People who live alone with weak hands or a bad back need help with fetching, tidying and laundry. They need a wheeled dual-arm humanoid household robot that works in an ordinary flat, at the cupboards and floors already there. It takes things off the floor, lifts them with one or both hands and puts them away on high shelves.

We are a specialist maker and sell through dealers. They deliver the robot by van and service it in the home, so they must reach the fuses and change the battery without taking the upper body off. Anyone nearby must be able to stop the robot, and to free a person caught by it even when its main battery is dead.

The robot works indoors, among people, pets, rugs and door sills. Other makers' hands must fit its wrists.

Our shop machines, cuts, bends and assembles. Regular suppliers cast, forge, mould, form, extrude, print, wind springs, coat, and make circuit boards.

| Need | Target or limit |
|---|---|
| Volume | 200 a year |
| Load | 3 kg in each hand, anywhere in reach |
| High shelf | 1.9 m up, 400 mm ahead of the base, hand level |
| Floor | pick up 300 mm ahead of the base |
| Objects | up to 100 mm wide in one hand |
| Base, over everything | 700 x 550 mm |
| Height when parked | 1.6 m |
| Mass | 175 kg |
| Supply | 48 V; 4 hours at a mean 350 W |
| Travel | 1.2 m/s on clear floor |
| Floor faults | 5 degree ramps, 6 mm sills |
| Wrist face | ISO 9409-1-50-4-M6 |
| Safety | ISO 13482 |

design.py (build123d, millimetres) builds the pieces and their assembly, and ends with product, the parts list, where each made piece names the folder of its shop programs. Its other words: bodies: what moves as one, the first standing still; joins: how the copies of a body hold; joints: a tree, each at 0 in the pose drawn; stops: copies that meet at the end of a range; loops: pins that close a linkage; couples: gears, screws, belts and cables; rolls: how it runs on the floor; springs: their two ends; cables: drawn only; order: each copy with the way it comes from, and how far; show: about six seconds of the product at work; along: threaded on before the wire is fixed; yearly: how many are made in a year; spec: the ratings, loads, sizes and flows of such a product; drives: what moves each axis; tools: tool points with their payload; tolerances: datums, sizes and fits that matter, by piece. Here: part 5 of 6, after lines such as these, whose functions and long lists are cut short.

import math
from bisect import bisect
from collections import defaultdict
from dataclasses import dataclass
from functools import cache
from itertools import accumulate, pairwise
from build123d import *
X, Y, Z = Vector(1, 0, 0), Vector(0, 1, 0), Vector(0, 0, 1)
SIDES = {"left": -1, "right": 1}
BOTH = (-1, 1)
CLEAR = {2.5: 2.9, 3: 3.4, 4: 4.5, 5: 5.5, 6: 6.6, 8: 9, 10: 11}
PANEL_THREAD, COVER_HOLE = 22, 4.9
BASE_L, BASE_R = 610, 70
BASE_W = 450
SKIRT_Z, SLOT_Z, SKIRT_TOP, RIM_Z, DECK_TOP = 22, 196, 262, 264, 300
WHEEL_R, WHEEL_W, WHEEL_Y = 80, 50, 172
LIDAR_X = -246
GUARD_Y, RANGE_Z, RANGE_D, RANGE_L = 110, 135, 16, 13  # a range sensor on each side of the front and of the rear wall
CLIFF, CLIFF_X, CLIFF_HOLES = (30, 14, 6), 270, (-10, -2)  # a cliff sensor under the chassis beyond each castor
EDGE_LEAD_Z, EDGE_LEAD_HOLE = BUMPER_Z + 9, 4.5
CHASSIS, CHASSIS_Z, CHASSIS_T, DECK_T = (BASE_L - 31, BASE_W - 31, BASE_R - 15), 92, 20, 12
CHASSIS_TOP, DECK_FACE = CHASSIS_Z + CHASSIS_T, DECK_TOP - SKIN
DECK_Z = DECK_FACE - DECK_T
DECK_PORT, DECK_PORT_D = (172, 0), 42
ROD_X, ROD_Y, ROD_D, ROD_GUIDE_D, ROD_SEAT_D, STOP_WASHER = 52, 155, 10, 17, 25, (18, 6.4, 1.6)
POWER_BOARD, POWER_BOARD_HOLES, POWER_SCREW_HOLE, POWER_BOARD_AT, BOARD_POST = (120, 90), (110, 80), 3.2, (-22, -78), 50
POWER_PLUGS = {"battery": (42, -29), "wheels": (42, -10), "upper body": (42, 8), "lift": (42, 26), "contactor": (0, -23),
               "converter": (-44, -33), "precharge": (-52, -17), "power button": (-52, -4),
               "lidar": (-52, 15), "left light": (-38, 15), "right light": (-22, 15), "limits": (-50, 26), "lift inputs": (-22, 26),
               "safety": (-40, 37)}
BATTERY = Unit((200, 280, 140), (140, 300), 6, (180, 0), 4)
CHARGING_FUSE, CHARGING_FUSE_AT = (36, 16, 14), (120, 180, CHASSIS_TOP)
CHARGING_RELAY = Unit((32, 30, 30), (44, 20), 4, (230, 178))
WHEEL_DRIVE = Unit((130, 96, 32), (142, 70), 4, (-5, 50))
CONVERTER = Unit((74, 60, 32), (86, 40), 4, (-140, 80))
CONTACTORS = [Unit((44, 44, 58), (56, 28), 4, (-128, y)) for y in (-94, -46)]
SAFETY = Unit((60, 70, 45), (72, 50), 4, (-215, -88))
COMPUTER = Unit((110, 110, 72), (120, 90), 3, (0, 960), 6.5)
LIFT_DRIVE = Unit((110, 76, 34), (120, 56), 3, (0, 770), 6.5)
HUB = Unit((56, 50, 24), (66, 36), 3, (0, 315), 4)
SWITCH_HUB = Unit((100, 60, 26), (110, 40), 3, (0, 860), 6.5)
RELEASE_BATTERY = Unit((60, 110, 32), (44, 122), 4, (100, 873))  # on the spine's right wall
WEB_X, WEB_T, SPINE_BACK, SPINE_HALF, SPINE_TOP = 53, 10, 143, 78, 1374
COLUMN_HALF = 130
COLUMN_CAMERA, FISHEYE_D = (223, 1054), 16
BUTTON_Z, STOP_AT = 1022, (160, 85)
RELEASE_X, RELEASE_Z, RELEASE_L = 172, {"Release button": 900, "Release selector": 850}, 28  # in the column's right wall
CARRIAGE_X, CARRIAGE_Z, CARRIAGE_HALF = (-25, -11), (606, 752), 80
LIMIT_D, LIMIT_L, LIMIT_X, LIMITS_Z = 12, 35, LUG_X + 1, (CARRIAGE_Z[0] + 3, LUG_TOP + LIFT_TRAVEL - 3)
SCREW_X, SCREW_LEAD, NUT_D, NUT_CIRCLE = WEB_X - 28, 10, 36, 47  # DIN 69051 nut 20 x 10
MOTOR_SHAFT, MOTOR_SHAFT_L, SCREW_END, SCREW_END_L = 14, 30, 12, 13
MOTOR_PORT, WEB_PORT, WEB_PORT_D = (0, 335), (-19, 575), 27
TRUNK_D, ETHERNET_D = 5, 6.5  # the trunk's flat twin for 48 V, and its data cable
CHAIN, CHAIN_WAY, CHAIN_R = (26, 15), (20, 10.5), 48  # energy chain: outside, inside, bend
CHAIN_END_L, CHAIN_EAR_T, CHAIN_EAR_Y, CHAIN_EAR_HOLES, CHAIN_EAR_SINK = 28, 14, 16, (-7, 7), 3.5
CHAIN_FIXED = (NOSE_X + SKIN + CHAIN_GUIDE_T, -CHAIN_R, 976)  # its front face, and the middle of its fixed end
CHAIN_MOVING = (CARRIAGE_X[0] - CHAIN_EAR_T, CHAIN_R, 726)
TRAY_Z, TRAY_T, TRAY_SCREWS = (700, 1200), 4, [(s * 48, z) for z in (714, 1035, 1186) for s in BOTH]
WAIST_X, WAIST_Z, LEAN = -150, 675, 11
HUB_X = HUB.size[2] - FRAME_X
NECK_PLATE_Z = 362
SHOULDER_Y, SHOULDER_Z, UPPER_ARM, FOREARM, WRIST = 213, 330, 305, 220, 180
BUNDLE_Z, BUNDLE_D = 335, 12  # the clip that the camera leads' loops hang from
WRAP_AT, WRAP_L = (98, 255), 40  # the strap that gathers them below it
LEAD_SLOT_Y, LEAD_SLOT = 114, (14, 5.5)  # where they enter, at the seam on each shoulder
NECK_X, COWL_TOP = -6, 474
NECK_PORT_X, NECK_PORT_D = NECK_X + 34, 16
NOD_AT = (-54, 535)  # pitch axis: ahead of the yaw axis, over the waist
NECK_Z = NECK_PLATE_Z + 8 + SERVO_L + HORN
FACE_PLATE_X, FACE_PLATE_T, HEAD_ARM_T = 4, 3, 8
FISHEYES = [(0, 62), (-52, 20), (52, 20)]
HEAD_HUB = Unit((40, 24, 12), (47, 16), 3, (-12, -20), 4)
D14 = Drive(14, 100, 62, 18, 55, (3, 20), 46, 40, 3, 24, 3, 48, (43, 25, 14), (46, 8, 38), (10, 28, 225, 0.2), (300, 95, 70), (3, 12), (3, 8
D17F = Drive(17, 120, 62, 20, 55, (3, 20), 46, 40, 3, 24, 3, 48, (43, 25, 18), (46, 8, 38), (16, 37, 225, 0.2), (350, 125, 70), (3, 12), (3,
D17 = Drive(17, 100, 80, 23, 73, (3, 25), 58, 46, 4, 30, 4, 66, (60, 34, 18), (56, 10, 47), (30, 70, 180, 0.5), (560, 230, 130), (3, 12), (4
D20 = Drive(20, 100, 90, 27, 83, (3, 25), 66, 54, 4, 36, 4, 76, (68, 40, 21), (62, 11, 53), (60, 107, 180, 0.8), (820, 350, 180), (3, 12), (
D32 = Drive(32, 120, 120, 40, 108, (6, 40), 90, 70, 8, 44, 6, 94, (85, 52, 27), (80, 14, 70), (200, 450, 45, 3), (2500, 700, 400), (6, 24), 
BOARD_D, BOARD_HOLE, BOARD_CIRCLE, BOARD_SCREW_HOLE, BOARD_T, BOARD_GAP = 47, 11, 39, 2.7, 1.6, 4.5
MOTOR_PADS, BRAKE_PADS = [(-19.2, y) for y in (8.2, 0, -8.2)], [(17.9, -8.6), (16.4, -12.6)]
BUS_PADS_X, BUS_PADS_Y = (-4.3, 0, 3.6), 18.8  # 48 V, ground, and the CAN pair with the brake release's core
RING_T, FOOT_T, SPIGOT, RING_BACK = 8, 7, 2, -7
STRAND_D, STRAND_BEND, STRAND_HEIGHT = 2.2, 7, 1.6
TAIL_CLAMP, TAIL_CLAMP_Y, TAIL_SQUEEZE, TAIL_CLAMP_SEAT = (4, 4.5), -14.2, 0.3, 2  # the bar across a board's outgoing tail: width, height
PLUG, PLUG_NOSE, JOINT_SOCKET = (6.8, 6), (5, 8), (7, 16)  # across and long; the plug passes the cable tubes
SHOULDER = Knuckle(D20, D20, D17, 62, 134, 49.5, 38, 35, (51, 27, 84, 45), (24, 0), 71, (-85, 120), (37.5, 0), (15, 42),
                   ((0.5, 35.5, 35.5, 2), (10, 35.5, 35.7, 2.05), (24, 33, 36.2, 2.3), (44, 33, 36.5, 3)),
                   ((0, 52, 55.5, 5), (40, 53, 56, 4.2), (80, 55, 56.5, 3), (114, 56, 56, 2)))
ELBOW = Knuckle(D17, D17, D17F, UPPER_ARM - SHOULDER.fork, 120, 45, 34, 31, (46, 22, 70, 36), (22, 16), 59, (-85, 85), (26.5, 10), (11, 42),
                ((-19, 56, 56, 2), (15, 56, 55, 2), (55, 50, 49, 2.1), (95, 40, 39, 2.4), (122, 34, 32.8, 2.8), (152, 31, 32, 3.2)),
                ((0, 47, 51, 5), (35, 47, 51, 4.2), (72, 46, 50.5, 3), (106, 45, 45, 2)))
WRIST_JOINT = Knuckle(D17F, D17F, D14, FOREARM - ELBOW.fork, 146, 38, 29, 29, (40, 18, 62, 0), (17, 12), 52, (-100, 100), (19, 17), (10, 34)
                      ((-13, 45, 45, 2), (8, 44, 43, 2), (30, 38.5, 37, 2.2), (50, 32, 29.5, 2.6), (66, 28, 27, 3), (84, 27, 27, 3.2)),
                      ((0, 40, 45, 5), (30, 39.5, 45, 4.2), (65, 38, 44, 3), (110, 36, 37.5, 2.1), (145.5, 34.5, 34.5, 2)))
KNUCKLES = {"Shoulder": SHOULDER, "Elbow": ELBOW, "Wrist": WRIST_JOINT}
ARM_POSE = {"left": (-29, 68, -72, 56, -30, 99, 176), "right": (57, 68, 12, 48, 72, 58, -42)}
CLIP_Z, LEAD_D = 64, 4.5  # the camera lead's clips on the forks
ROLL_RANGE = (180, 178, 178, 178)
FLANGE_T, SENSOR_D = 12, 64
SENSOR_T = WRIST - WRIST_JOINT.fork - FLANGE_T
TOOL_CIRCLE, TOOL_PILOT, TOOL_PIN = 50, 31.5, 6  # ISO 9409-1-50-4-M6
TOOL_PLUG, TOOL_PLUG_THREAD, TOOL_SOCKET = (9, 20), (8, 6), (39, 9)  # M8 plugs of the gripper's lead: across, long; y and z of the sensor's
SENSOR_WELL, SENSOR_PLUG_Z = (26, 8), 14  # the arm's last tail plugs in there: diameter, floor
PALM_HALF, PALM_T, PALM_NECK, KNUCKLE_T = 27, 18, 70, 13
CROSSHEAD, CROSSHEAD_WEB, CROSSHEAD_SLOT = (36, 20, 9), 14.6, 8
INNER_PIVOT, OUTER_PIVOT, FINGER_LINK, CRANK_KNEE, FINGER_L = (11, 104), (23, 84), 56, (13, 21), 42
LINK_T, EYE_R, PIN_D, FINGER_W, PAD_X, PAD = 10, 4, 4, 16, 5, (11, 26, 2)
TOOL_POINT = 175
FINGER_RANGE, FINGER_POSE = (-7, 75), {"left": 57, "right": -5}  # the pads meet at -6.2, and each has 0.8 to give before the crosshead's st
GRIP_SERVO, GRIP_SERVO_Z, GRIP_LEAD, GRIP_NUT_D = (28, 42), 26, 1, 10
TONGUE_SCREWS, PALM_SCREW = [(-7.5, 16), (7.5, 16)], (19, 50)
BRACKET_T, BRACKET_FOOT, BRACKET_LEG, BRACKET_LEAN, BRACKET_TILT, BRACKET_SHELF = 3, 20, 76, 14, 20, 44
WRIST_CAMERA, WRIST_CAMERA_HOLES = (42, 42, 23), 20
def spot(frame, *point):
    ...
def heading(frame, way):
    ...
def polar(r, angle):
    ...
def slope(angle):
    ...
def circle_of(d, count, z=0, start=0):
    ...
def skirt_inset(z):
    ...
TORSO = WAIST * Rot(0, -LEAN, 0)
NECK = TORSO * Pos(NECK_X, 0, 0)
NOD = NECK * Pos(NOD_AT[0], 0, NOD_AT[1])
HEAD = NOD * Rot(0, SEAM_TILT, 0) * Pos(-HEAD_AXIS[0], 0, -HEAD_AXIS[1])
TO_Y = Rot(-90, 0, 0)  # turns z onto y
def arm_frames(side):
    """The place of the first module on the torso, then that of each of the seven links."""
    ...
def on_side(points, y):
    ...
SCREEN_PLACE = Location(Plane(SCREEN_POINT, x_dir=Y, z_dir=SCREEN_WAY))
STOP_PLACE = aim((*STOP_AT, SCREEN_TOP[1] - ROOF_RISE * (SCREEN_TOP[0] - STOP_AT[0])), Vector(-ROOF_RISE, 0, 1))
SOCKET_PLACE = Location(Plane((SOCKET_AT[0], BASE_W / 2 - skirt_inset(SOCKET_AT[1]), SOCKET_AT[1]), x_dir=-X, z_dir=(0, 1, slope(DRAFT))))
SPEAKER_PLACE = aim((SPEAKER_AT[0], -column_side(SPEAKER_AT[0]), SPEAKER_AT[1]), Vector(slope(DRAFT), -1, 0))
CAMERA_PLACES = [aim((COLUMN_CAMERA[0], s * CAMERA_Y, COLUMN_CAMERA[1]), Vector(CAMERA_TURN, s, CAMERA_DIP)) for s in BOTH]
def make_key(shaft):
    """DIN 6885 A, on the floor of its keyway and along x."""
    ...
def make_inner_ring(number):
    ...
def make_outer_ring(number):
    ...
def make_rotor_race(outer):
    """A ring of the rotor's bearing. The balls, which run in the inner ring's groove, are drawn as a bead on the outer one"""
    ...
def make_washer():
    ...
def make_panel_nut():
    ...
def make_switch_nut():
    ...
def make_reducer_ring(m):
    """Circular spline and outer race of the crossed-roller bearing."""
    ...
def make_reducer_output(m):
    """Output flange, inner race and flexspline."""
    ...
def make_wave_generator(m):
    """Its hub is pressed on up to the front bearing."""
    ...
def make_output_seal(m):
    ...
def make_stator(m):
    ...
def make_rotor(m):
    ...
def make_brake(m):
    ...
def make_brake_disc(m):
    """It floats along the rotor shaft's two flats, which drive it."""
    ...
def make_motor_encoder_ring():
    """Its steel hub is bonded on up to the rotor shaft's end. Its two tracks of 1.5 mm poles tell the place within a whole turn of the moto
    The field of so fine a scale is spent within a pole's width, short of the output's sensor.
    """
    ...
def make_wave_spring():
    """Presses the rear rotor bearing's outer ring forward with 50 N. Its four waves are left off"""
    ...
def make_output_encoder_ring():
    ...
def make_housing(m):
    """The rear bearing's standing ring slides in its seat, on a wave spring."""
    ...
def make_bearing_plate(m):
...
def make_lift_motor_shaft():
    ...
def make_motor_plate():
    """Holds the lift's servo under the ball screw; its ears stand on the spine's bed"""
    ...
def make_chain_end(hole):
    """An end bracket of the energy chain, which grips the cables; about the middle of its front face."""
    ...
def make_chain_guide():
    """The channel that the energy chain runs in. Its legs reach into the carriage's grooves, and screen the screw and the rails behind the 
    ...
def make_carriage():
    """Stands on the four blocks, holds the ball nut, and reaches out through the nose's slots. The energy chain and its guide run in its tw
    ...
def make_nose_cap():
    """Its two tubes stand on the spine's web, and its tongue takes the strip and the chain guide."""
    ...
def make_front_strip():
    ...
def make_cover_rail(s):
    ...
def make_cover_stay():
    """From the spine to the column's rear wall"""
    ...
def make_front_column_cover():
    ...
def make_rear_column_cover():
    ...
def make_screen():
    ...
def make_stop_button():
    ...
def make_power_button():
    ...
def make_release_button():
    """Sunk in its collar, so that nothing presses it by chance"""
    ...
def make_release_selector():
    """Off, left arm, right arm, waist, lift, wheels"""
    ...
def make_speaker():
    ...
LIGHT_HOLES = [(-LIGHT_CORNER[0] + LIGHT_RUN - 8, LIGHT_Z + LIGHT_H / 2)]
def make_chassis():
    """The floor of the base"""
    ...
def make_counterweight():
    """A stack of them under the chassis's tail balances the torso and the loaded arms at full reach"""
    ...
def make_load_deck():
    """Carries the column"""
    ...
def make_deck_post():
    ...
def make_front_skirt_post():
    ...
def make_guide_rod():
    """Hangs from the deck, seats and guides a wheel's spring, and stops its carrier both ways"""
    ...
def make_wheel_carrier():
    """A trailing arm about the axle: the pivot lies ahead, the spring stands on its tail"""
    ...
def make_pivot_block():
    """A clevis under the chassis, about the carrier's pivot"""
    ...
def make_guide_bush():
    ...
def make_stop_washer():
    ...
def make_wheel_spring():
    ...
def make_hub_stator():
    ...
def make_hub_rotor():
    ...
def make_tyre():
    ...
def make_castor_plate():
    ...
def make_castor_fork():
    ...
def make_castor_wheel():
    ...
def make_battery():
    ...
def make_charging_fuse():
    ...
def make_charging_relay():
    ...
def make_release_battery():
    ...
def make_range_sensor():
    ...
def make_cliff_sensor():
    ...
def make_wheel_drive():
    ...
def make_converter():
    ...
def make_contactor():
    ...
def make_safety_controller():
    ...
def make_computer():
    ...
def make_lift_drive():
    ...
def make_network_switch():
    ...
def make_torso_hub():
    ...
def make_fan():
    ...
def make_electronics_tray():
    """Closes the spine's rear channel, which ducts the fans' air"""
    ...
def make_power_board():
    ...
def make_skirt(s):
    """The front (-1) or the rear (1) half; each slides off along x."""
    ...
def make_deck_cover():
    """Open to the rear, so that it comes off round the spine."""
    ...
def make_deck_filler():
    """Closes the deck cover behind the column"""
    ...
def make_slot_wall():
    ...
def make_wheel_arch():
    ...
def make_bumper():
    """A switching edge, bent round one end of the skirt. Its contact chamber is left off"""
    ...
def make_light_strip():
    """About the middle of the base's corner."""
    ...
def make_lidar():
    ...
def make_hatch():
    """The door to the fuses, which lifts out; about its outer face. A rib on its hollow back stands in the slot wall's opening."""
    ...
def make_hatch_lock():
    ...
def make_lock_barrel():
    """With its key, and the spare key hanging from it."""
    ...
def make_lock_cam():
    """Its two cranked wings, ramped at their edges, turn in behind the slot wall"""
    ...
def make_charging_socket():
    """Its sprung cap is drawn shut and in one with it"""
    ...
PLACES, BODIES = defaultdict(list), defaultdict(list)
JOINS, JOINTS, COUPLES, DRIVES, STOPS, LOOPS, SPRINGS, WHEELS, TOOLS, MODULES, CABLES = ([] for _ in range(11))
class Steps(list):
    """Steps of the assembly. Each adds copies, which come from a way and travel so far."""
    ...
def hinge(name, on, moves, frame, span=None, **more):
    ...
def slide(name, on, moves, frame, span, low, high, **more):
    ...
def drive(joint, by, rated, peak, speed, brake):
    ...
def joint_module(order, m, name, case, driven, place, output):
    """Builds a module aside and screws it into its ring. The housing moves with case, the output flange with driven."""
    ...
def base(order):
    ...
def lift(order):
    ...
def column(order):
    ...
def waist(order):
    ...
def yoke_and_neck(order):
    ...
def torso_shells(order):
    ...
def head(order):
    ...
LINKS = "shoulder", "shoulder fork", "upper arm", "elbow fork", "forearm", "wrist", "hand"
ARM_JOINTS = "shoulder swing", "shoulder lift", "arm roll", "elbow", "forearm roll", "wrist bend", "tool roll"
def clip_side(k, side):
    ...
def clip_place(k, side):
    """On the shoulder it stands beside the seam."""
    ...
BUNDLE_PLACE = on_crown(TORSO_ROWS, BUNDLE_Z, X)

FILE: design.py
def arm(order, side):
    frames, bodies = arm_frames(side), ["torso", *(f"{side} {link}" for link in LINKS)]

    def axis(n, m, place, output, span):
        name, angle = f"{side} {ARM_JOINTS[n]}", ARM_POSE[side][n]
        hinge(name, bodies[n], bodies[n + 1], place * Pos(0, 0, -m.hub / 2), [end - angle for end in span])
        joint_module(order, m, name, bodies[n], bodies[n + 1], place, output)

    def bushed(piece, body, place, m, output):
        steps, out = Steps(), heading(output, Z)
        link = steps.fit(piece, body, place)
        steps.fit(f"Cable bush {m.cable_way}", body, output, -out, 12, (link, "glue"))
        order.group(f"{side} {piece.lower()}", steps, out, 20)
        return link

    def plugged(body, place, seat):
        steps = Steps()
        socket = steps.fit("Joint socket", body, place, join=(seat, "glue"))
        steps.fit("Joint plug", body, place, heading(place, -Z), 10, (socket, "snap"))
        order.group(f"{body} plug", steps, heading(place, Y), 5)

    axis(0, D20, frames[0], frames[1], (-ROLL_RANGE[0], ROLL_RANGE[0]))
    for n, (label, k), roll in zip((1, 3, 5), KNUCKLES.items(), ROLL_RANGE[1:]):
        stem, fork, module = frames[n], frames[n + 1], bend_module(k)
        seat = bushed(f"{label} stem link", bodies[n], stem, k.before, stem)
        order.screws(f"Cap screw M{k.before.out_screw}x12", bodies[n], foot_holes(k.before, FOOT_T), Z, stem)
        if k is SHOULDER:
            seat = order.fit("Socket seat", bodies[n], stem, heading(stem, Z), 10, (seat, "glue"))
        plugged(bodies[n], stem * stem_plug(k), seat)
        axis(n, k.drive, stem * Pos(0, 0, k.stem) * module, fork * module, k.swing)
        for half in stem, stem * Rot(0, 0, 180):
            order.fit(f"{label} stem cover", bodies[n], half, heading(half, X), 50)
            order.cover_screws(bodies[n], stem_screws(k, 1), half, 25 * (k is ELBOW))
        if k is WRIST_JOINT:
            seat = bushed(f"{label} fork link", bodies[n + 1], fork, k.drive, fork * module)
        else:
            seat = order.fit(f"{label} fork link", bodies[n + 1], fork, heading(fork, Y), 20)
        order.screws(f"Cap screw M{k.drive.out_screw}x12", bodies[n + 1], circle_of(k.drive.out_circle, k.drive.out_count, FOOT_T), Z, fork * module)
        axis(n + 1, k.after, fork * Pos(0, 0, k.fork), frames[n + 2], (-roll, roll))
        plugged(bodies[n + 1], fork * fork_plug(k), seat)
        across, s = heading(fork, Y), clip_side(k, side)
        if k is SHOULDER:
            order.fit("Armpit cover", bodies[n + 1], fork, path=[heading(fork, X) * 6, across * -110])
            order.fit("Armpit cheek", bodies[n + 1], fork, across, 30)
            order.cover_screws(bodies[n + 1], armpit_cheek_screws(), fork, 10)
            holder = order.fit("Shoulder cap", bodies[n + 1], fork, heading(fork, -X), 60)
        else:
            holder = [order.fit(f"{label} {half} side cover", bodies[n + 1], fork, across * way, 60) for half, way in (("free", -1), ("drive", 1))][s > 0]
        order.cover_screws(bodies[n + 1], fork_screws(k, -1) + fork_screws(k, 1), fork, 10)
        order.fit("Cable clip", bodies[n + 1], fork * clip_place(k, side), across * s, 10, (holder, "glue"))

    hand, out = bodies[-1], heading(frames[-1], Z)
    sensor = frames[-1] * Pos(0, 0, FLANGE_T)
    flange = bushed("Tool flange", hand, frames[-1], D14, frames[-1])
    order.screws("Cap screw M3x12", hand, circle_of(D14.out_circle, 6, FOOT_T), Z, frames[-1])
    order.fit("Pin 6x12", hand, sensor * Pos(0, TOOL_CIRCLE / 2, -7), out, 15, (flange, "press"))
    gauge = order.fit("Force sensor", hand, sensor, out, 15)
    order.screws("Cap screw M6x20", hand, circle_of(TOOL_CIRCLE, 4, 10, 45), Z, sensor)
    order.fit("Joint plug", hand, sensor * SENSOR_PLUG, join=(gauge, "snap"), path=[heading(sensor, -Y) * 10, out * 15])
    gripper(order, side, hand, sensor * Pos(0, 0, SENSOR_T))


def gripper(order, side, hand, tool):
    angle, out, across = FINGER_POSE[side], heading(tool, Z), heading(tool, Y)
    grip, spindle, turn = f"{side} grip", f"{side} lead screw", Rot(0, 0, 180)
    coupling = order.fit("Coupling", hand, tool, out, 10)
    order.screws("Cap screw M6x10", hand, circle_of(TOOL_CIRCLE, 4, COUPLING_SEAT), Z, tool)

    steps, feed, nose, nut_at = Steps(), Steps(), tool * Pos(0, 0, GRIP_SERVO_Z + GRIP_SERVO[1]), tool * Pos(0, 0, crosshead_z(angle))
    palms = [steps.fit("Palm half", hand, tool * turn)]
    crosshead = feed.fit("Crosshead", grip, nut_at)
    servo, screw, nut = feed.unit([("Gripper servo", hand, tool * Pos(0, 0, GRIP_SERVO_Z)), ("Gripper lead screw", spindle, nose),
                                   ("Gripper nut", grip, nut_at)], -out, 30)
    JOINS.append([nut, crosshead, "glue"])
    pins = []
    for number, half in enumerate((tool * turn, tool), 1):
        crank, link, finger = (f"{side} {word} {number}" for word in ("crank", "finger link", "finger"))
        outer, inner = (half * Pos(x, 0, z) for x, z in (OUTER_PIVOT, INNER_PIVOT))
        reach = Pos(polar(FINGER_LINK, angle)[1], 0, polar(FINGER_LINK, angle)[0])
        tail = outer * Rot(0, angle, 0) * Pos(TAIL_END[0], 0, TAIL_END[1]) * TO_Y
        linkage = Steps()
        tip = linkage.fit("Finger", finger, inner * reach)
        linkage.fit("Finger pad", finger, inner * reach * Pos(-PAD_X, 0, FINGER_L - PAD[1] / 2) * Rot(0, 90, 0), heading(half, -X), 10, (tip, "glue"))
        lever = linkage.fit("Finger crank", crank, outer * Rot(0, angle, 0), -out, 30)
        strut = linkage.fit("Finger link", link, inner * Rot(0, angle, 0), heading(half, -X), 30)
        linkage.fit("Pin 3x10", link, inner * Rot(0, angle, 0) * Pos(0, -LINK_T / 2, FINGER_LINK / 2) * TO_Y, across, 15, (strut, "press"))
        for pivot in outer, inner:
            linkage.fit("Pin 4x16", finger, pivot * reach * TO_Y * Pos(0, 0, -FINGER_W / 2), across, 25, (tip, "press"))
            pins.append((steps.fit("Pin 4x26", hand, pivot * TO_Y * Pos(0, 0, -KNUCKLE_T), across, 25), number - 1))
        linkage.fit("Pin 3x20", crank, tail * Pos(0, 0, -CROSSHEAD[1] / 2), across, 25, (lever, "press"))
        feed.group(finger, linkage, heading(half, X), 35)
        hinge(crank, hand, crank, outer * TO_Y)
        hinge(link, hand, link, inner * TO_Y)
        hinge(finger, crank, finger, outer * reach * TO_Y)
        LOOPS.append({"between": [link, finger], "at": (inner * reach).position, "axis": across})
        LOOPS.append({"between": [grip, crank], "at": tail.position, "axis": across, "type": "slot", "along": heading(half, X)})
    steps.group(f"{side} gripper drive", feed, across, 35)
    palms.append(steps.fit("Palm half", hand, tool, across, 30))
    JOINS.extend([pin, palms[which], "press"] for pin, which in pins)
    for half in tool, tool * turn:
        steps.screws("Cap screw M3x20", hand, on_side([PALM_SCREW], 13), Y, half)
    order.group(f"{side} gripper", steps, out, 20)

    steps, bracket = Steps(), tool * BRACKET_PLACE
    shelf = bracket * BRACKET.place(2) * Pos(CAMERA_ON_BRACKET, 0, 0)
    steps.fit("Camera bracket", hand, bracket)
    steps.fit("Wrist camera", hand, shelf * Rot(180, 0, 0), heading(shelf, -Z), 10)
    steps.screws("Button screw M3x8", hand, [(0, s * WRIST_CAMERA_HOLES / 2, BRACKET_T) for s in BOTH], Z, shelf)
    order.group(f"{side} wrist camera", steps, across, 30)
    for y in PALM_T + BRACKET_T, -PALM_T:
        order.screws("Cap screw M4x16", hand, on_side(TONGUE_SCREWS, y), Y * math.copysign(1, y), tool)
    for socket in TOOL_SOCKETS:
        order.fit("Tool plug", hand, tool * socket, heading(tool * socket, Z), 8)

    slide(grip, hand, grip, nut_at, [round(crosshead_z(end) - crosshead_z(angle), 2) for end in FINGER_RANGE], [crosshead, palms[0]], [crosshead, palms[0]])
    hinge(spindle, hand, spindle, nose * Pos(0, 0, -8))
    COUPLES.append({"follows": spindle, "drive": grip, "ratio": -360 / GRIP_LEAD, "between": [screw, nut], "unit": True})
    drive(grip, [servo, screw], 520, 870, 14, True)  # no brake: the self-locking lead screw holds the grip
    TOOLS.append({"on": coupling, "at": spot(tool, 0, 0, TOOL_POINT), "payload_kg": 3})


ORDER = Steps()
for stage in base, lift, column, waist, yoke_and_neck:
    stage(ORDER)
for arm_side in SIDES:
    arm(ORDER, arm_side)
for stage in torso_shells, head:
    stage(ORDER)


# ======== Cables
WORLD, BEND = Location(), 3.2  # the least radius, in diameters
STRAND_LANES, STRAND_COLOURS = (-2.3, 0, 2.3), ("red rubber", "black rubber", "yellow rubber")
MOTOR_WIRE, BRAKE_WIRE = 1.8, 1.2
RELEASE_LEADS_Y = COLUMN_HALF - RELEASE_L + 2

def cable(d, route, finish="black rubber"):
    """Route: (body, frame, point, way); where the way is left off, the cable runs from the point before toward the next."""
    points = [spot(frame, *point) for _, frame, point, *_ in route]
    ways = [heading(r[1], r[3]) if len(r) > 3 else (points[min(k + 1, len(route) - 1)] - points[max(k - 1, 0)]) for k, r in enumerate(route)]
    CABLES.append({"d": d, "finish": finish, "through": [[r[0], p, way.normalized()] for r, p, way in zip(route, points, ways)]})


def over(body, frame, *points):
    return [(body, frame, p[:3], Vector(p[3:])) if len(p) > 3 else (body, frame, p) for p in points]


def bent(radius, *path):
    """Straight runs between rounded corners; a corner's fourth number is a radius of its own."""
    points = [Vector(tuple(p)[:3]) for p in path]
    ways = [(b - a).normalized() for a, b in pairwise(points)]
    route = [(*points[0], *ways[0])]
    for given, corner, (before, after) in zip(path[1:], points[1:], pairwise(ways)):
        back = (*given, radius)[3] * slope(before.get_angle(after) / 2)
        route += [(*(corner - before * back), *before), (*(corner + after * back), *after)]
    return [*route, (*points[-1], *ways[-1])]


def module_wires(m, case, place):
    """The three phases, through the housing's back wall and the brake's notch, and the brake's two wires"""
    board = -m.brake_end - BOARD_GAP
    for (x, y), angle in zip(MOTOR_PADS, (300, 180, 60)):
        start, pad = Vector(m.lead_hole(-m.stator_end)) + Vector(polar(1.2, angle)), Vector(x, -y, board + MOTOR_WIRE / 2)
        run = Vector(pad.X - start.X, pad.Y - start.Y)
        turn = math.degrees(math.acos(max(1 - run.length / STRAND_BEND, 0)))
        down, across = polar(1, turn)
        last = run.normalized() * across - Z * down
        route = [(*start, 0, 0, -1), (*(pad - run + Z * STRAND_BEND * across), 0, 0, -1)]
        if run.length > STRAND_BEND + 1:
            route.append((*(pad - run + last * STRAND_BEND), *last))
        cable(MOTOR_WIRE, over(case, place, *route, (*pad, *last)), "orange rubber")
    for x, y in BRAKE_PADS:
        cable(BRAKE_WIRE, over(case, place, (x, -y, -m.brake_end), (x, -y, board)))


def arm_harness(side, pad, lane, colour):
    """One strand of the tails that lead from the torso's hub from board to board, and on to the force sensor"""
    frames, bodies = arm_frames(side), ["torso", *(f"{side} {link}" for link in LINKS)]

    def outgoing(m, n, place, link, plug, *path):
        """From the board's pad under its clamp, through the hollow shaft, in which it twists, and along the link to its plug."""
        z, (wide, _) = strand_z(m), TAIL_CLAMP
        start, end = (Vector(x, y, z + STRAND_HEIGHT - STRAND_D / 2) for x, y in ((pad, -BUS_PADS_Y), (lane + 0.3 * (pad - lane), TAIL_CLAMP_Y + wide / 2)))
        cable(STRAND_D, over(bodies[n - 1], place, (*start, *(end - start)), (*end, *(end - start)), (lane, -STRAND_BEND, z, 0, 1, 0), (lane, 0, z + STRAND_BEND, 0, 0, 1))
              + over(bodies[n], link, *bent(STRAND_BEND, *path, spot(plug, 0, 0, -PLUG[1]) + X * lane)), colour)

    def incoming(n, link, plug, *path):
        cable(STRAND_D, over(bodies[n], link, *bent(STRAND_BEND, spot(plug, 0, 0, JOINT_SOCKET[1]) + X * lane, *path)), colour)

    roll, hub_y, hub_z = frames[0], -SIDES[side] * (HUB_X - 12), HUB.size[0] / 2 + SHOULDER.stem - SHOULDER_Y
    cable(STRAND_D, over("torso", roll, *bent(STRAND_BEND, (pad, hub_y, hub_z), (pad, hub_y, hub_z + 14), (pad, 30, hub_z + 24), (pad, 30, strand_z(D20)),
                                              (pad, BUS_PADS_Y, strand_z(D20)))), colour)
    for n, k in zip((1, 3, 5), KNUCKLES.values()):
        stem, fork, board = frames[n], frames[n + 1], k.face + strand_z(k.drive)
        clear, (_, y, z) = k.stem - max(k.drive.barrel / 2 + 3.5, 30), stem_plug(k).position
        rise, onward = ([(lane, 0, z)], (lane, y - JOINT_SOCKET[1] - 2, z)) if k is SHOULDER else ([(lane, 0, 19), (lane, y, 25)], (lane, y, clear - 3))
        outgoing(k.before, n, roll, stem, stem_plug(k), (lane, 0, FOOT_T), *rise)
        incoming(n, stem, stem_plug(k), onward, (pad, board, clear), (pad, board, k.stem - BUS_PADS_Y))
        roll, groove, turn, board = fork * Pos(0, 0, k.fork), fork_plug(k).position.Y, groove_end(k), k.fork + strand_z(k.after)
        outgoing(k.drive, n + 1, stem * Pos(0, 0, k.stem) * bend_module(k), fork, fork_plug(k), (lane, k.face, 0), (lane, groove, 0))
        incoming(n + 1, fork, fork_plug(k), (lane, groove, turn), *([(pad, BUS_PADS_Y, turn)] if turn < board else []), (pad, BUS_PADS_Y, board))
    outgoing(D14, 7, roll, frames[7] * Pos(0, 0, FLANGE_T), SENSOR_PLUG, (lane, 0, 5), (lane, 0, SENSOR_PLUG_Z))


def gripper_leads():
    """From the force sensor's socket up the outside of the palm to the servo's."""
    low, high = (spot(socket, 0, 0, TOOL_PLUG[1]) for socket in TOOL_SOCKETS)
    for side in SIDES:
        tool, out = arm_frames(side)[7] * Pos(0, 0, FLANGE_T + SENSOR_T), high.Y + 10
        cable(3, over(f"{side} hand", tool, *bent(BEND * 3, low, low + Z * 6, (0, out, high.Z - 16), (0, out, high.Z), high)))


def camera_leads():
    """They run outside the arms, with a bow between each two ties for the whole range of the joints there: 460 over the elbow, 290 over the wrist.

    Their spare length hangs in a loop on the back before they enter at the shoulders.
    """
    left, right = (arm_frames(side) for side in SIDES)
    plug = (0, 49.9, FLANGE_T + SENSOR_T + 108.4, 0, 0.3, -1)

    def clip(side, n):
        k = list(KNUCKLES.values())[n // 2 - 1]
        return over(f"{side} {LINKS[n - 1]}", arm_frames(side)[n] * clip_place(k, side), (0, 0, LEAD_D, -1, 0, 0))

    def back_loop(s):
        def tie(out, way):
            return over("torso", TORSO * BUNDLE_PLACE, (0, -s * 2.5, BUNDLE_D + out, way, 0, 0))

        def wrap(out, way):
            return [(WRAP_AT[0] + out, s * 2.5, WRAP_AT[1] + end * way * WRAP_L / 2, 0, 0, way) for end in BOTH]

        return (tie(2.5, -1) + over("torso", TORSO, *wrap(2.5, -1), (124, s * 18, 152 + 8 * s, 0, 0, -1), (105, s * 22, 130 + 8 * s, -1, s * 0.2, 0),
                                    (86, s * 25, 152 + 8 * s, 0, 0, 1), *wrap(-2.5, 1))
                + tie(-2.5, 1) + over("torso", TORSO, (80, s * 38, 380), (56, s * 86, 402), (26, s * 112, 411), (5, s * LEAD_SLOT_Y, 402, -1, 0, -0.9),
                                      (-15, s * 107, 383), (-23, s * 86, 375), (HUB_X - 10, s * 46, 358), (HUB_X - 12, s * 22, HUB.at[1] + HUB.size[1] / 2, 0, -s, -2)))

    cable(LEAD_D, over("left hand", left[7], plug) + over("left hand", WORLD, (-546, -388, 882), (-536, -408, 862), (-533, -428, 885), (-538, -430, 938, 0, 0, 1), (-555, -429, 956, -1, 0.2, 0),
          (-572, -423, 936, 0, 0.1, -1), (-561, -398, 857)) + over("left wrist", WORLD, (-543, -382, 791)) + clip("left", 6)
          + over("left forearm", WORLD, (-498, -408, 675), (-446, -462, 653), (-402, -421, 682)) + clip("left", 4) + over("left elbow fork", WORLD, (-328, -387, 757))
          + over("left upper arm", WORLD, (-257, -433, 766), (-192, -437, 789)) + over("left shoulder fork", WORLD, (-164, -349, 868)) + clip("left", 2)
          + over("torso", WORLD, (-143, -235, 1022), (-150, -195, 1090), (-120, -145, 1122), (-98, -80, 1110), (-122, -22, 1075)) + back_loop(-1))
    cable(LEAD_D, over("right hand", right[7], plug, (0, 68, 112), (0, 108, 92), (0, 128, 50), (0, 108, 8)) + over("right wrist", right[6], (26, 62, 120))
          + clip("right", 6) + over("right forearm", right[5], (10, 72, 85), (-25, 92, 30)) + over("right elbow fork", right[4], (-42, 62, 108))
          + clip("right", 4) + over("right elbow fork", right[4], (-22, 60, 18)) + over("right upper arm", WORLD, (-385, 425, 832), (-295, 405, 822))
          + over("right shoulder fork", WORLD, (-260, 305, 848)) + clip("right", 2)
          + over("right shoulder fork", right[2], (0, -66, 10)) + over("torso", TORSO, (72, 205, 300), (78, 195, 370), (66, 160, 430), (84, 90, 432), (94, 22, 395)) + back_loop(1))


def lead(d, *path, finish="black rubber"):
    cable(d, over("base", WORLD, *bent(BEND * d, *path)), finish)


def twin_lead(*path, finish="black rubber"):
    """Two wires side by side, out and back."""
    points, aside = [Vector(p) for p in path], Vector(0.6, 0.6, 0.6)
    first, last = (aside - way * aside.dot(way) for way in ((points[1] - points[0]).normalized(), (points[-1] - points[-2]).normalized()))
    for s in BOTH:
        lead(1.5, points[0] + first * s, *(p + aside * s for p in points[1:-1]), points[-1] + last * s, finish=finish)


def terminal(plug, z, dx=0, dy=0):
    """From a plug of the power board up to a height."""
    x, y = (a + b + c for a, b, c in zip(POWER_BOARD_AT, POWER_PLUGS[plug], (dx, dy)))
    return (x, y, CHASSIS_TOP + BOARD_POST + BOARD_T + 2), (x, y, z)


def on_top(unit, z, dx=0, dy=0):
    """From a terminal on a unit in the base up to a height."""
    x, y = unit.at[0] + dx, unit.at[1] + dy
    return (x, y, CHASSIS_TOP + unit.size[2]), (x, y, z)


def riser(start, x, y, top):
    """From a point under the deck over the battery, and up through the deck's grommet in that lane."""
    level, radius = DECK_Z - 23 - x, 25 + x
    return start, (*start[:2], level), (DECK_PORT[0] - 70, y, level), (DECK_PORT[0] + x, y, level, radius), (DECK_PORT[0] + x, y, top)


def base_harness():
    """From the battery by way of the power board to the drives, and from the computer to the base's drive and sensors"""
    (first, second), red, blue = CONTACTORS, "red rubber", "blue rubber"
    for s, colour in (-1, red), (1, "black rubber"):
        *_, (_, y, z) = path = terminal("battery", 215 - 4 * s, 3.6 * s)
        lead(6, *path, (BATTERY.at[0] - BATTERY.size[0] / 2, y, z), finish=colour)  # battery
    lead(6, *terminal("contactor", 225, dy=-3.6), *on_top(first, 225, 12, -10)[::-1], finish=red)  # to the first contactor
    lead(6, *on_top(first, 192, -12), *on_top(second, 192, -12)[::-1], finish=red)  # on to the second
    lead(6, *on_top(second, 235, 12, -14), *terminal("contactor", 235, dy=3.6)[::-1], finish=red)  # and back as the drive rail
    lead(2.5, *terminal("precharge", 202), (-128, -80, 202), *on_top(second, 202, -4)[::-1], finish=red)  # from between the two, for the precharge
    for y in first.at[1], second.at[1] - 14:  # coils and mirror contacts
        lead(4, (SAFETY.at[0] + SAFETY.size[0] / 2, y, CHASSIS_TOP + 25), (first.at[0] - first.size[0] / 2, y, CHASSIS_TOP + 25))
    lead(3, *terminal("safety", 222), (-150, -36, 222), (-175, -50, 180), *on_top(SAFETY, 180, 15, 27)[::-1])  # safety controller's supply, precharge relay
    lead(5, *terminal("converter", 246), (-95, -70, 246), *on_top(CONVERTER, 246, 32, -18)[::-1])  # converter
    lead(6, *terminal("wheels", 200), (50, -60, 200), *on_top(WHEEL_DRIVE, 200, 48, -30)[::-1])  # wheel drive
    lead(3, *terminal("lidar", 212), (-160, -28, 212), (-195, -18, 176), (LIDAR_X, -3, 176), (LIDAR_X, -3, SLOT_Z))  # lidar
    (x, y, z), (long, _, high), flank = CHARGING_FUSE_AT, CHARGING_FUSE, BATTERY.size[1] / 2
    lead(4, (x - 32, flank, 175), (x - 32, y, 175), (x - 32, y, z + high / 2), (x - long / 2, y, z + high / 2), finish=red)  # charging fuse
    lead(4, (x + long / 2, y, z + high / 2), (x + 32, y, z + high / 2), (x + 32, y, 142), (x + 32, flank + 12, 170), (240, flank + 12, 170),
         *on_top(CHARGING_RELAY, 170, 10, 6)[::-1], finish=red)  # on to the charging relay
    x, y, z = spot(SOCKET_PLACE, 0, 0, -16)
    for d, dx, colour in (4, 6, red), (3, 0, "yellow rubber"):  # from the socket to the relay's contact, and its pilot pair to the coil
        lead(d, (x + dx, y, z), *on_top(CHARGING_RELAY, z, x + dx - CHARGING_RELAY.at[0])[::-1], finish=colour)
    lead(4, (x - 6, y, z), (x - 6, flank, z))  # the charger's return
    for side, s in SIDES.items():
        lead(6, (0, WHEEL_DRIVE.at[1] + s * WHEEL_DRIVE.size[1] / 2, CHASSIS_TOP + 18), (0, s * 120, CHASSIS_TOP + 18), (0, s * 120, WHEEL_R),
             (0, s * (ROD_Y + 1), WHEEL_R))  # hub motor, encoder and brake
        for point in CABLES[-1]["through"][-2:]:
            point[0] = f"{side} carrier"
        (x, z), = LIGHT_HOLES
        lead(2.5, *terminal(f"{side} light", 190), (-100, s * 130, 190), (x, s * 150, z), (x, s * (BASE_W / 2 - skirt_inset(z)), z))  # light strip

    drive_foot, computer_foot = (unit.at[1] - unit.size[1] / 2 for unit in (LIFT_DRIVE, COMPUTER))
    switch_side, switch_z = SWITCH_HUB.size[0] / 2, SWITCH_HUB.at[1]
    lead(6, *riser(terminal("lift", 0)[0], 0, 0, 640), (164, 0, 690), (164, 0, drive_foot))  # lift drive
    lead(3, *riser(terminal("lift inputs", 0)[0], -7, 0, 630), (155, 0, 690), (155, 0, drive_foot))  # its limit inputs
    for y, z, way in zip((-1.5, 1.5), LIMITS_Z, ([], [(105, 8, 640), (105, 8, LIMITS_Z[1] - 40)])):  # limit switches
        lead(2, *riser(terminal("limits", 0, 1.5 * y)[0], -11, y, 520), *way, (105, 0, z), (LIMIT_X + LIMIT_L, 0, z))
    lead(5, *riser(on_top(CONVERTER, 0, 32, 5)[0], 0, 7, 560), (200, 30, 700), (200, 30, computer_foot))  # 24 V for computer, switch and fans
    lead(3, *riser(terminal("power button", 0)[0], 6, -9, 520), (229, -30, 700), (229, -30, BUTTON_Z), (229, -PANEL_THREAD / 2, BUTTON_Z))  # power button
    lead(4, *riser(on_top(WHEEL_DRIVE, 0, 48, 20)[0], -7, 5, 600), (168, 22, 660), (188, 18, 710), (188, 18, computer_foot), finish=blue)  # CAN to the wheel drive
    lead(5, (LIDAR_X, 3.5, SLOT_Z), (LIDAR_X, 3.5, 174), (-195, 24, 174), *riser((-140, 24, 174), 7, 3, 620), (166, 76, 720), (166, 76, switch_z - 15),
         (166, switch_side, switch_z - 15), finish=blue)  # the lidar's Ethernet
    lead(5, *on_top(SAFETY, 180, 10, 14), *riser((-158, -72, 180), 7, -4, 620), (166, -72, 720), (166, -72, switch_z - 15),
         (166, -switch_side, switch_z - 15), finish=blue)  # the safety controller's Ethernet
    lead(4, *on_top(SAFETY, 180, 10, 2), *riser((-152, -92, 180), -7, -5, 640), (190, -30, 715), (190, -66, 800), (190, -66, 1150),
         spot(STOP_PLACE, 0, 0, -100), spot(STOP_PLACE, 0, 0, -36), finish="yellow rubber")  # stop button, two channels


def guard_harness():
    """To the safety controller: each bumper, the lidar's field outputs, and at each end a chain of two cliff and two range sensors"""
    wall, r, yellow = CHASSIS[0] / 2 + 4.5, RANGE_D / 2 - 0.1, "yellow rubber"
    (safety_x, safety_y), (long, wide, _) = SAFETY.at, SAFETY.size
    front, rear = safety_x - long / 2, safety_x + long / 2

    def past_battery(z):
        return (wall, -150, z), (78, -150, z), (70, -128, z), (-150, -128, z), (-170, safety_y - wide / 2 + 8, z), (rear, safety_y - wide / 2 + 8, z)

    for s in BOTH:
        x = s * wall
        for y in -GUARD_Y, GUARD_Y:
            lead(2.5, (s * (CLIFF_X + CLIFF[0] / 2), y, CHASSIS_Z - CLIFF[2] / 2), (x, y, CHASSIS_Z - CLIFF[2] / 2), (x, y, RANGE_Z - r))
        lead(2.5, (x, GUARD_Y - r, RANGE_Z), (x, r - GUARD_Y, RANGE_Z))
        x, z = x + s * 2.5, RANGE_Z - 10
        way = past_battery(z) if s > 0 else [(x, safety_y, z), (front, safety_y, z)]
        twin_lead((s * BASE_L / 2, 0, EDGE_LEAD_Z), (x, 0, EDGE_LEAD_Z), (x, 0, z), *way, finish=yellow)
    lead(2.5, (wall, -GUARD_Y - r, RANGE_Z), *past_battery(RANGE_Z))
    lead(2.5, (-wall, -GUARD_Y, RANGE_Z + r), (-wall, -GUARD_Y, RANGE_Z + 17), (front, -GUARD_Y, RANGE_Z + 17))
    lead(2.5, (LIDAR_X - 5, 0, SLOT_Z), (LIDAR_X - 5, 0, 145), (-268, -20, 145), (-268, -65, 145), (front, -65, 145), finish=yellow)


def column_harness():
    top, tray = COMPUTER.at[1] + COMPUTER.size[1] / 2, SPINE_BACK + TRAY_T
    lead(7, (156, 36, 732), (156, 36, 690), (125, 20, 620), (125, 0, MOTOR_PORT[1]), (SCREW_X + 30, *MOTOR_PORT), finish="orange rubber")  # lift motor, encoder, brake
    lead(4, (180, 0, top), (180, 0, 1253), spot(SCREEN_PLACE, 0, 0, -14))  # screen
    twin_lead((205, -30, 905), (205, -30, 800), (205, -66, 520), spot(SPEAKER_PLACE, 0, 0, -40), spot(SPEAKER_PLACE, 0, 0, -16))  # loudspeaker
    for s, place in zip(BOTH, CAMERA_PLACES):  # column cameras
        lead(3, (200, s * 30, top), (200, s * 30, COLUMN_CAMERA[1]), spot(place, 0, 0, -40), spot(place, 0, 0, -14))
    for z0, z1 in (808, 830), (890, 905), (1015, 1055), (1115, 1125):  # from unit to unit on the tray
        lead(4, (tray + 10, -15, z0), (tray + 10, -15, z1), finish="blue rubber")
    (button_z, selector_z), r, y = RELEASE_Z.values(), PANEL_THREAD / 2, RELEASE_LEADS_Y
    lead(3, (160, SWITCH_HUB.size[0] / 2, 875), (160, 92, 875), (RELEASE_BATTERY.at[0] + RELEASE_BATTERY.size[0] / 2, 92, 875))  # 24 V keeps the release battery charged
    lead(3, (RELEASE_BATTERY.at[0] + RELEASE_BATTERY.size[0] / 2, y, button_z), (RELEASE_X - r, y, button_z), finish="red rubber")  # release button
    lead(3, (RELEASE_X, y, button_z - r), (RELEASE_X, y, selector_z + r), finish="red rubber")  # on to the selector
    lead(3, (RELEASE_X, y, selector_z - r), (RELEASE_X, y, LIFT_DRIVE.at[1]), (RELEASE_X, LIFT_DRIVE.size[0] / 2, LIFT_DRIVE.at[1]), finish="red rubber")  # the lift's brake
    lead(3, *riser(on_top(WHEEL_DRIVE, 0, 48, 32)[0], 6, 9.5, 500), (RELEASE_X, y + 5, 680), (RELEASE_X, y + 5, selector_z - r), finish="red rubber")  # the wheels' brakes


def trunk():
    """48 V, Ethernet and the brake release for the upper body: through the web, the energy chain, the nose's slot and the waist's axle"""
    (front, fixed_y, fixed_z), (moving_x, moving_y, moving_z), (port_y, port_z) = CHAIN_FIXED, CHAIN_MOVING, WEB_PORT
    turn, hub_foot = fixed_z + CHAIN_END_L, HUB.at[1] - HUB.size[1] / 2

    def chain(lane):
        return (over("base", WORLD, (front + lane, fixed_y, fixed_z + CHAIN_END_L / 2, 0, 0, 1), (front + lane, fixed_y, turn, 0, 0, 1),
                     (front + lane + 1, fixed_y + CHAIN_R, turn + CHAIN_R, 0, 1, 0), (moving_x + lane, moving_y, turn, 0, 0, -1))
                + over("carriage", WORLD, (moving_x + lane, moving_y, moving_z + CHAIN_END_L / 2, 0, 0, -1)))

    power = [*riser(terminal("upper body", 0)[0], 0, -8.5, 400), (DECK_PORT[0], port_y - 4, 480), (DECK_PORT[0], port_y - 4, port_z), (34, port_y - 4, port_z)]
    data = [(160, -SWITCH_HUB.size[0] / 2, 870), (160, -82, 870), (160, -82, 700), (156, port_y + 3, 630), (156, port_y + 3, port_z), (34, port_y + 3, port_z)]
    release = [(RELEASE_X, RELEASE_LEADS_Y + 10, RELEASE_Z["Release selector"] - PANEL_THREAD / 2), (RELEASE_X, RELEASE_LEADS_Y + 10, 640), (150, 84, port_z + 6),
               (150, port_y - 3, port_z + 6), (34, port_y - 3, port_z + 6)]
    for d, start, lane, back, drop, s, colour in ((TRUNK_D, power, 17, -4, 4.5, 1, "orange rubber"), (ETHERNET_D, data, 7, -10, 4.5, -1, "blue rubber"),
                                                  (3, release, 21.3, -5, 8.5, 2.3, "red rubber")):
        x, y, z, under = moving_x + lane, 100, WAIST_Z + 3.2 * s, CARRIAGE_Z[0] - drop
        cable(d, over("base", WORLD, *bent(BEND * d, *start, (front + lane, fixed_y, port_z), (front + lane, fixed_y, fixed_z))[:-1]) + chain(lane)
              + over("carriage", WORLD, *bent(BEND * d, (x, moving_y, moving_z), (x, moving_y, 700), (back, 44, 640), (back, 44, under), (back - 16, y - 3, under),
                                              (-82 + 2 * s, y, 618 + 3 * s), (-105 + 2 * s, y, z), (WAIST_X, y, z), (WAIST_X, 72, z))[1:-1])
              + over("torso", TORSO, *bent(BEND * d, (3.4 * s, 60, 0), (3.4 * s, 30, 0), (3.4 * s, 30, 90), (HUB_X - 12, 5 * s, 240), (HUB_X - 12, 5 * s, hub_foot))[1:]), colour)
    for lane in 1.5, CHAIN[0] - 1.5:  # the chain's links are drawn as their two side bands
        cable(3, chain(lane), "black plastic")


def torso_harness():
    """From the hub to the waist and the head"""
    low, high = (HUB.at[1] + s * HUB.size[1] / 2 for s in BOTH)
    board = -CARRIAGE_HALF - strand_z(D32)
    for pad, colour in zip(BUS_PADS_X, STRAND_COLOURS):  # waist module
        cable(STRAND_D, over("torso", TORSO, *bent(40, (HUB_X - 12 + pad, -20, low), (HUB_X - 12 + pad, -20, 240), (pad, board, 70), (pad, board, BUS_PADS_Y))), colour)
    neck = over("torso", TORSO, (HUB_X, 10, high - 10, 1, 0, 0), (NECK_PORT_X, 1.5, NECK_PLATE_Z, 0, 0, 1), (NECK_X + 27, 0, NECK_Z)) + over("neck", NECK,
            (4, 6, 450), (-19, 8, 481), (-44, 6, 503))
    (hub_y, hub_z), (wide, tall, deep) = HEAD_HUB.at, HEAD_HUB.size
    ports = FACE_PLATE_X - deep + 4
    cable(3.5, neck + over("neck", NOD, (-14, 6, -25, -1, 0, 0.6), (-28, 6, 0, 0, 0, 1))
          + over("head", HEAD, (18, 6, 2, -0.4, 0, 1), (ports + 11, 6, 11, -1, 0, 0), (ports, 5, 0, 0, 0, -1), (ports, 5, hub_z + tall / 2, 0, 0, -1)))  # the head's USB hub
    cable(3, over("head", HEAD, (ports, hub_y + wide / 2, hub_z, 0, 1, 0), (ports - 14, 30, hub_z, -1, 0.5, 0))
          + over("head", HEAD * DEPTH_PLACE, (35, 0, 0, 0, 0, 1)))  # depth camera
    for y, z in FISHEYES:
        lane = hub_y + y / 5
        cable(2, over("head", HEAD, *bent(BEND * 2, (FACE_PLATE_X + 14, y, z), (FACE_PLATE_X + 24, y, z), (FACE_PLATE_X + 24, lane, 14), (ports, lane, 14),
                                          (ports, lane, hub_z + tall / 2))))
    cable(2.5, over("torso", TORSO, (HUB_X, -10, high - 10, 1, 0, 0), (NECK_PORT_X, -2.5, NECK_PLATE_Z, 0, 0, 1), (NECK_X + 24, -5, NECK_Z - 15),
                    (NECK_X + 24, -5, NECK_Z))
          + over("neck", NECK, (2, -6, 450), (-23, -8, 486), (NOD_AT[0] + 12, -8, NOD_AT[1] - 20)), "orange rubber")  # both head servos


for built in MODULES:
    module_wires(*built)
for arm_side in SIDES:
    for strand in zip(BUS_PADS_X, STRAND_LANES, STRAND_COLOURS):
        arm_harness(arm_side, *strand)
for harness in camera_leads, gripper_leads, base_harness, guard_harness, column_harness, trunk, torso_harness:
    harness()


def copies(piece, part):
    return [place * part for place in PLACES[piece]]


if __name__ == "__main__":
    assembly = Compound(children=[
        *copies("Chassis", make_chassis()),  # Chassis
        *copies("Deck post", make_deck_post()),  # Deck post
        *copies("Front skirt post", make_front_skirt_post()),  # Front skirt post
        *copies("Counterweight", make_counterweight()),  # Counterweight
        *copies("Cliff sensor", make_cliff_sensor()),  # Cliff sensor
        *copies("Pivot block", make_pivot_block()),  # Pivot block
        *copies("Wheel carrier", make_wheel_carrier()),  # Wheel carrier
        *copies("Guide bush", make_guide_bush()),  # Guide bush
        *copies("Hub stator", make_hub_stator()),  # Hub stator
        *copies("Hub rotor", make_hub_rotor()),  # Hub rotor
        *copies("Tyre", make_tyre()),  # Tyre
        *copies("Wheel spring", make_wheel_spring()),  # Wheel spring
        *copies("Guide rod", make_guide_rod()),  # Guide rod
        *copies("Stop washer", make_stop_washer()),  # Stop washer
        *copies("Castor plate", make_castor_plate()),  # Castor plate
        *copies("Castor fork", make_castor_fork()),  # Castor fork
        *copies("Castor wheel", make_castor_wheel()),  # Castor wheel
        *copies("Battery", make_battery()),  # Battery
        *copies("Wheel drive", make_wheel_drive()),  # Wheel drive
        *copies("Converter", make_converter()),  # Converter
        *copies("Safety controller", make_safety_controller()),  # Safety controller
        *copies("Contactor", make_contactor()),  # Contactor
        *copies("Charging fuse", make_charging_fuse()),  # Charging fuse
        *copies("Charging relay", make_charging_relay()),  # Charging relay
        *copies("Power board", make_power_board()),  # Power board
        *copies("Load deck", make_load_deck()),  # Load deck
        *copies("Deck grommet", make_grommet(DECK_PORT_D, DECK_T)),  # Deck grommet
        *copies("Slot wall", make_slot_wall()),  # Slot wall
        *copies("Hatch", make_hatch()),  # Hatch
        *copies("Hatch lock", make_hatch_lock()),  # Hatch lock
        *copies("Lock barrel", make_lock_barrel()),  # Lock barrel
        *copies("Lock cam", make_lock_cam()),  # Lock cam
        *copies("Cam washer", make_washer()),  # Cam washer
        *copies("Panel nut", make_panel_nut()),  # Panel nut
        *copies("Front skirt", make_skirt(-1)),  # Front skirt
        *copies("Bumper", make_bumper()),  # Bumper
        *copies("Range sensor", make_range_sensor()),  # Range sensor
        *copies("Light strip", make_light_strip()),  # Light strip
        *copies("Rear skirt", make_skirt(1)),  # Rear skirt
        *copies("Charging socket", make_charging_socket()),  # Charging socket
        *copies("Lidar", make_lidar()),  # Lidar
        *copies("Wheel arch", make_wheel_arch()),  # Wheel arch
        *copies("Spine", make_spine()),  # Spine
        *copies("Web grommet", make_grommet(WEB_PORT_D, WEB_T)),  # Web grommet
        *copies("Limit switch", make_limit_switch()),  # Limit switch
        *copies("Switch nut", make_switch_nut()),  # Switch nut
        *copies("Motor plate", make_motor_plate()),  # Motor plate
        *copies("Lift motor", make_lift_motor()),  # Lift motor
        *copies("Lift motor shaft", make_lift_motor_shaft()),  # Lift motor shaft
        *copies("Rail", make_rail()),  # Rail
        *copies("Guide block", make_guide_block()),  # Guide block
        *copies("Buffer", make_buffer()),  # Buffer
        *copies("Ball screw", make_ball_screw()),  # Ball screw
        *copies("Ball nut", make_ball_nut()),  # Ball nut
        *copies("Carriage", make_carriage()),  # Carriage
        *copies("Fixed support", make_screw_support("Fixed support")),  # Fixed support
        *copies("Floating support", make_screw_support("Floating support")),  # Floating support
        *copies("Lock nut", make_lock_nut()),  # Lock nut
        *copies("Screw key", make_key(SCREW_END)),  # Screw key
        *copies("Motor key", make_key(MOTOR_SHAFT)),  # Motor key
        *copies("Lift coupling", make_lift_coupling()),  # Lift coupling
        *copies("Gusset", make_gusset()),  # Gusset
        *copies("Deck cover", make_deck_cover()),  # Deck cover
        *copies("Deck filler", make_deck_filler()),  # Deck filler
        *copies("Electronics tray", make_electronics_tray()),  # Electronics tray
        *copies("Computer", make_computer()),  # Computer
        *copies("Lift drive", make_lift_drive()),  # Lift drive
        *copies("Network switch", make_network_switch()),  # Network switch
        *copies("Release battery", make_release_battery()),  # Release battery
        *copies("Fan", make_fan()),  # Fan
        *copies("Nose cap", make_nose_cap()),  # Nose cap
        *copies("Chain guide", make_chain_guide()),  # Chain guide
        *copies("Fixed chain end", make_chain_end(3)),  # Fixed chain end
        *copies("Moving chain end", make_chain_end(CLEAR[3])),  # Moving chain end
        *copies("Front strip", make_front_strip()),  # Front strip
        *copies("Cover stay", make_cover_stay()),  # Cover stay
        *copies("Left cover rail", make_cover_rail(-1)),  # Left cover rail
        *copies("Right cover rail", make_cover_rail(1)),  # Right cover rail
        *copies("Front column cover", make_front_column_cover()),  # Front column cover
        *copies("Rear column cover", make_rear_column_cover()),  # Rear column cover
        *copies("Speaker", make_speaker()),  # Speaker
        *copies("Power button", make_power_button()),  # Power button
        *copies("Release button", make_release_button()),  # Release button

        *copies("Release selector", make_release_selector()),  # Release selector
        *copies("Fisheye camera", make_fisheye_camera()),  # Fisheye camera
        *copies("Stop button", make_stop_button()),  # Stop button
        *copies("Screen", make_screen()),  # Screen
        *copies("Drive hip plate", make_drive_hip_plate()),  # Drive hip plate
        *copies("Rotor shaft 32", make_rotor_shaft(D32)),  # Rotor shaft 32
        *copies("Rotor 32", make_rotor(D32)),  # Rotor 32
        *copies("Rotor bearing inner ring", make_rotor_race(False)),  # Rotor bearing inner ring
        *copies("Rotor bearing outer ring", make_rotor_race(True)),  # Rotor bearing outer ring
        *copies("Wave spring", make_wave_spring()),  # Wave spring
        *copies("Housing 32", make_housing(D32)),  # Housing 32
        *copies("Stator 32", make_stator(D32)),  # Stator 32
        *copies("Bearing plate 32", make_bearing_plate(D32)),  # Bearing plate 32
        *copies("Reducer ring 32", make_reducer_ring(D32)),  # Reducer ring 32
        *copies("Reducer output 32", make_reducer_output(D32)),  # Reducer output 32
        *copies("Wave generator 32", make_wave_generator(D32)),  # Wave generator 32
        *copies("Output seal 32", make_output_seal(D32)),  # Output seal 32
        *copies("Cable tube 32", make_cable_tube(D32)),  # Cable tube 32
        *copies("Brake 32", make_brake(D32)),  # Brake 32
        *copies("Brake disc 32", make_brake_disc(D32)),  # Brake disc 32
        *copies("Motor encoder ring", make_motor_encoder_ring()),  # Motor encoder ring
        *copies("Output encoder ring", make_output_encoder_ring()),  # Output encoder ring
        *copies("Board carrier", make_board_carrier()),  # Board carrier
        *copies("Drive board", make_drive_board()),  # Drive board
        *copies("Tail clamp", make_tail_clamp()),  # Tail clamp
        *copies("Idle hip plate", make_idle_hip_plate()),  # Idle hip plate
        *copies("Waist bearing inner ring", make_inner_ring(6805)),  # Waist bearing inner ring
        *copies("Waist bearing outer ring", make_outer_ring(6805)),  # Waist bearing outer ring
        *copies("Torso plate", make_torso_plate()),  # Torso plate
        *copies("Torso hub", make_torso_hub()),  # Torso hub
        *copies("Front hip cover", make_hip_cover(-1)),  # Front hip cover
        *copies("Rear hip cover", make_hip_cover(1)),  # Rear hip cover
        *copies("Left cantilever", make_left_cantilever()),  # Left cantilever
        *copies("Right cantilever", make_right_cantilever()),  # Right cantilever
        *copies("Waist axle", make_waist_axle()),  # Waist axle
        *copies("Left waist cover", make_left_waist_cover()),  # Left waist cover
        *copies("Right waist cover", make_right_waist_cover()),  # Right waist cover
        *copies("Neck plate", make_neck_plate()),  # Neck plate
        *copies("Neck grommet", make_grommet(NECK_PORT_D, RING_T)),  # Neck grommet
        *copies("Head servo", make_head_servo()),  # Head servo
        *copies("Head servo output", make_head_servo_output()),  # Head servo output
        *copies("Shoulder plate", make_shoulder_plate()),  # Shoulder plate
        *copies("Neck bracket", make_neck_bracket()),  # Neck bracket
        *copies("Left neck cover", make_neck_cover(-1)),  # Left neck cover
        *copies("Right neck cover", make_neck_cover(1)),  # Right neck cover
        *copies("Head arm", make_head_arm()),  # Head arm
        *copies("Rotor shaft 20", make_rotor_shaft(D20)),  # Rotor shaft 20
        *copies("Rotor 20", make_rotor(D20)),  # Rotor 20
        *copies("Housing 20", make_housing(D20)),  # Housing 20
        *copies("Stator 20", make_stator(D20)),  # Stator 20
        *copies("Bearing plate 20", make_bearing_plate(D20)),  # Bearing plate 20
        *copies("Reducer ring 20", make_reducer_ring(D20)),  # Reducer ring 20
        *copies("Reducer output 20", make_reducer_output(D20)),  # Reducer output 20
        *copies("Wave generator 20", make_wave_generator(D20)),  # Wave generator 20
        *copies("Output seal 20", make_output_seal(D20)),  # Output seal 20
        *copies("Cable tube 20", make_cable_tube(D20)),  # Cable tube 20
        *copies("Brake 20", make_brake(D20)),  # Brake 20
        *copies("Brake disc 20", make_brake_disc(D20)),  # Brake disc 20
        *copies("Shoulder stem link", make_stem_link(SHOULDER)),  # Shoulder stem link
        *copies("Cable bush 18", make_cable_bush(18)),  # Cable bush 18
        *copies("Socket seat", make_socket_seat()),  # Socket seat
        *copies("Joint socket", make_joint_socket()),  # Joint socket
        *copies("Joint plug", make_joint_plug()),  # Joint plug
        *copies("Shoulder stem cover", make_stem_cover(SHOULDER)),  # Shoulder stem cover
        *copies("Shoulder fork link", make_fork_link(SHOULDER)),  # Shoulder fork link
        *copies("Rotor shaft 17", make_rotor_shaft(D17)),  # Rotor shaft 17
        *copies("Rotor 17", make_rotor(D17)),  # Rotor 17
        *copies("Housing 17", make_housing(D17)),  # Housing 17
        *copies("Stator 17", make_stator(D17)),  # Stator 17
        *copies("Bearing plate 17", make_bearing_plate(D17)),  # Bearing plate 17
        *copies("Reducer ring 17", make_reducer_ring(D17)),  # Reducer ring 17
        *copies("Reducer output 17", make_reducer_output(D17)),  # Reducer output 17
        *copies("Wave generator 17", make_wave_generator(D17)),  # Wave generator 17
        *copies("Output seal 17", make_output_seal(D17)),  # Output seal 17
        *copies("Cable tube 17", make_cable_tube(D17)),  # Cable tube 17
        *copies("Brake 17", make_brake(D17)),  # Brake 17
        *copies("Brake disc 17", make_brake_disc(D17)),  # Brake disc 17
        *copies("Shoulder cap", make_shoulder_cover(-1)),  # Shoulder cap
        *copies("Armpit cover", make_shoulder_cover(1)),  # Armpit cover
        *copies("Armpit cheek", make_armpit_cheek()),  # Armpit cheek
        *copies("Elbow stem link", make_stem_link(ELBOW)),  # Elbow stem link
        *copies("Elbow stem cover", make_stem_cover(ELBOW)),  # Elbow stem cover
        *copies("Elbow fork link", make_fork_link(ELBOW)),  # Elbow fork link
        *copies("Rotor shaft 17F", make_rotor_shaft(D17F)),  # Rotor shaft 17F
        *copies("Rotor 17F", make_rotor(D17F)),  # Rotor 17F
        *copies("Housing 17F", make_housing(D17F)),  # Housing 17F
        *copies("Stator 17F", make_stator(D17F)),  # Stator 17F
        *copies("Reducer ring 17F", make_reducer_ring(D17F)),  # Reducer ring 17F
        *copies("Reducer output 17F", make_reducer_output(D17F)),  # Reducer output 17F
        *copies("Wave generator 17F", make_wave_generator(D17F)),  # Wave generator 17F
        *copies("Output seal 17F", make_output_seal(D17F)),  # Output seal 17F
        *copies("Cable tube 17F", make_cable_tube(D17F)),  # Cable tube 17F
        *copies("Rotor shaft 14", make_rotor_shaft(D14)),  # Rotor shaft 14
        *copies("Rotor 14", make_rotor(D14)),  # Rotor 14
        *copies("Housing 14", make_housing(D14)),  # Housing 14
        *copies("Stator 14", make_stator(D14)),  # Stator 14
        *copies("Bearing plate 14", make_bearing_plate(D14)),  # Bearing plate 14
        *copies("Reducer ring 14", make_reducer_ring(D14)),  # Reducer ring 14
        *copies("Reducer output 14", make_reducer_output(D14)),  # Reducer output 14
        *copies("Wave generator 14", make_wave_generator(D14)),  # Wave generator 14
        *copies("Output seal 14", make_output_seal(D14)),  # Output seal 14
        *copies("Cable tube 14", make_cable_tube(D14)),  # Cable tube 14
        *copies("Brake 14", make_brake(D14)),  # Brake 14
        *copies("Brake disc 14", make_brake_disc(D14)),  # Brake disc 14
        *copies("Elbow free side cover", make_fork_cover(ELBOW, -1)),  # Elbow free side cover
        *copies("Elbow drive side cover", make_fork_cover(ELBOW, 1)),  # Elbow drive side cover
        *copies("Cable clip", make_cable_clip(LEAD_D)),  # Cable clip
        *copies("Wrist stem link", make_stem_link(WRIST_JOINT)),  # Wrist stem link
        *copies("Cable bush 16", make_cable_bush(16)),  # Cable bush 16
        *copies("Wrist stem cover", make_stem_cover(WRIST_JOINT)),  # Wrist stem cover
        *copies("Wrist fork link", make_fork_link(WRIST_JOINT)),  # Wrist fork link
        *copies("Wrist free side cover", make_fork_cover(WRIST_JOINT, -1)),  # Wrist free side cover
        *copies("Wrist drive side cover", make_fork_cover(WRIST_JOINT, 1)),  # Wrist drive side cover
        *copies("Tool flange", make_tool_flange()),  # Tool flange
        *copies("Force sensor", make_force_sensor()),  # Force sensor
        *copies("Coupling", make_coupling()),  # Coupling
        *copies("Palm half", make_palm_half()),  # Palm half
        *copies("Crosshead", make_crosshead()),  # Crosshead
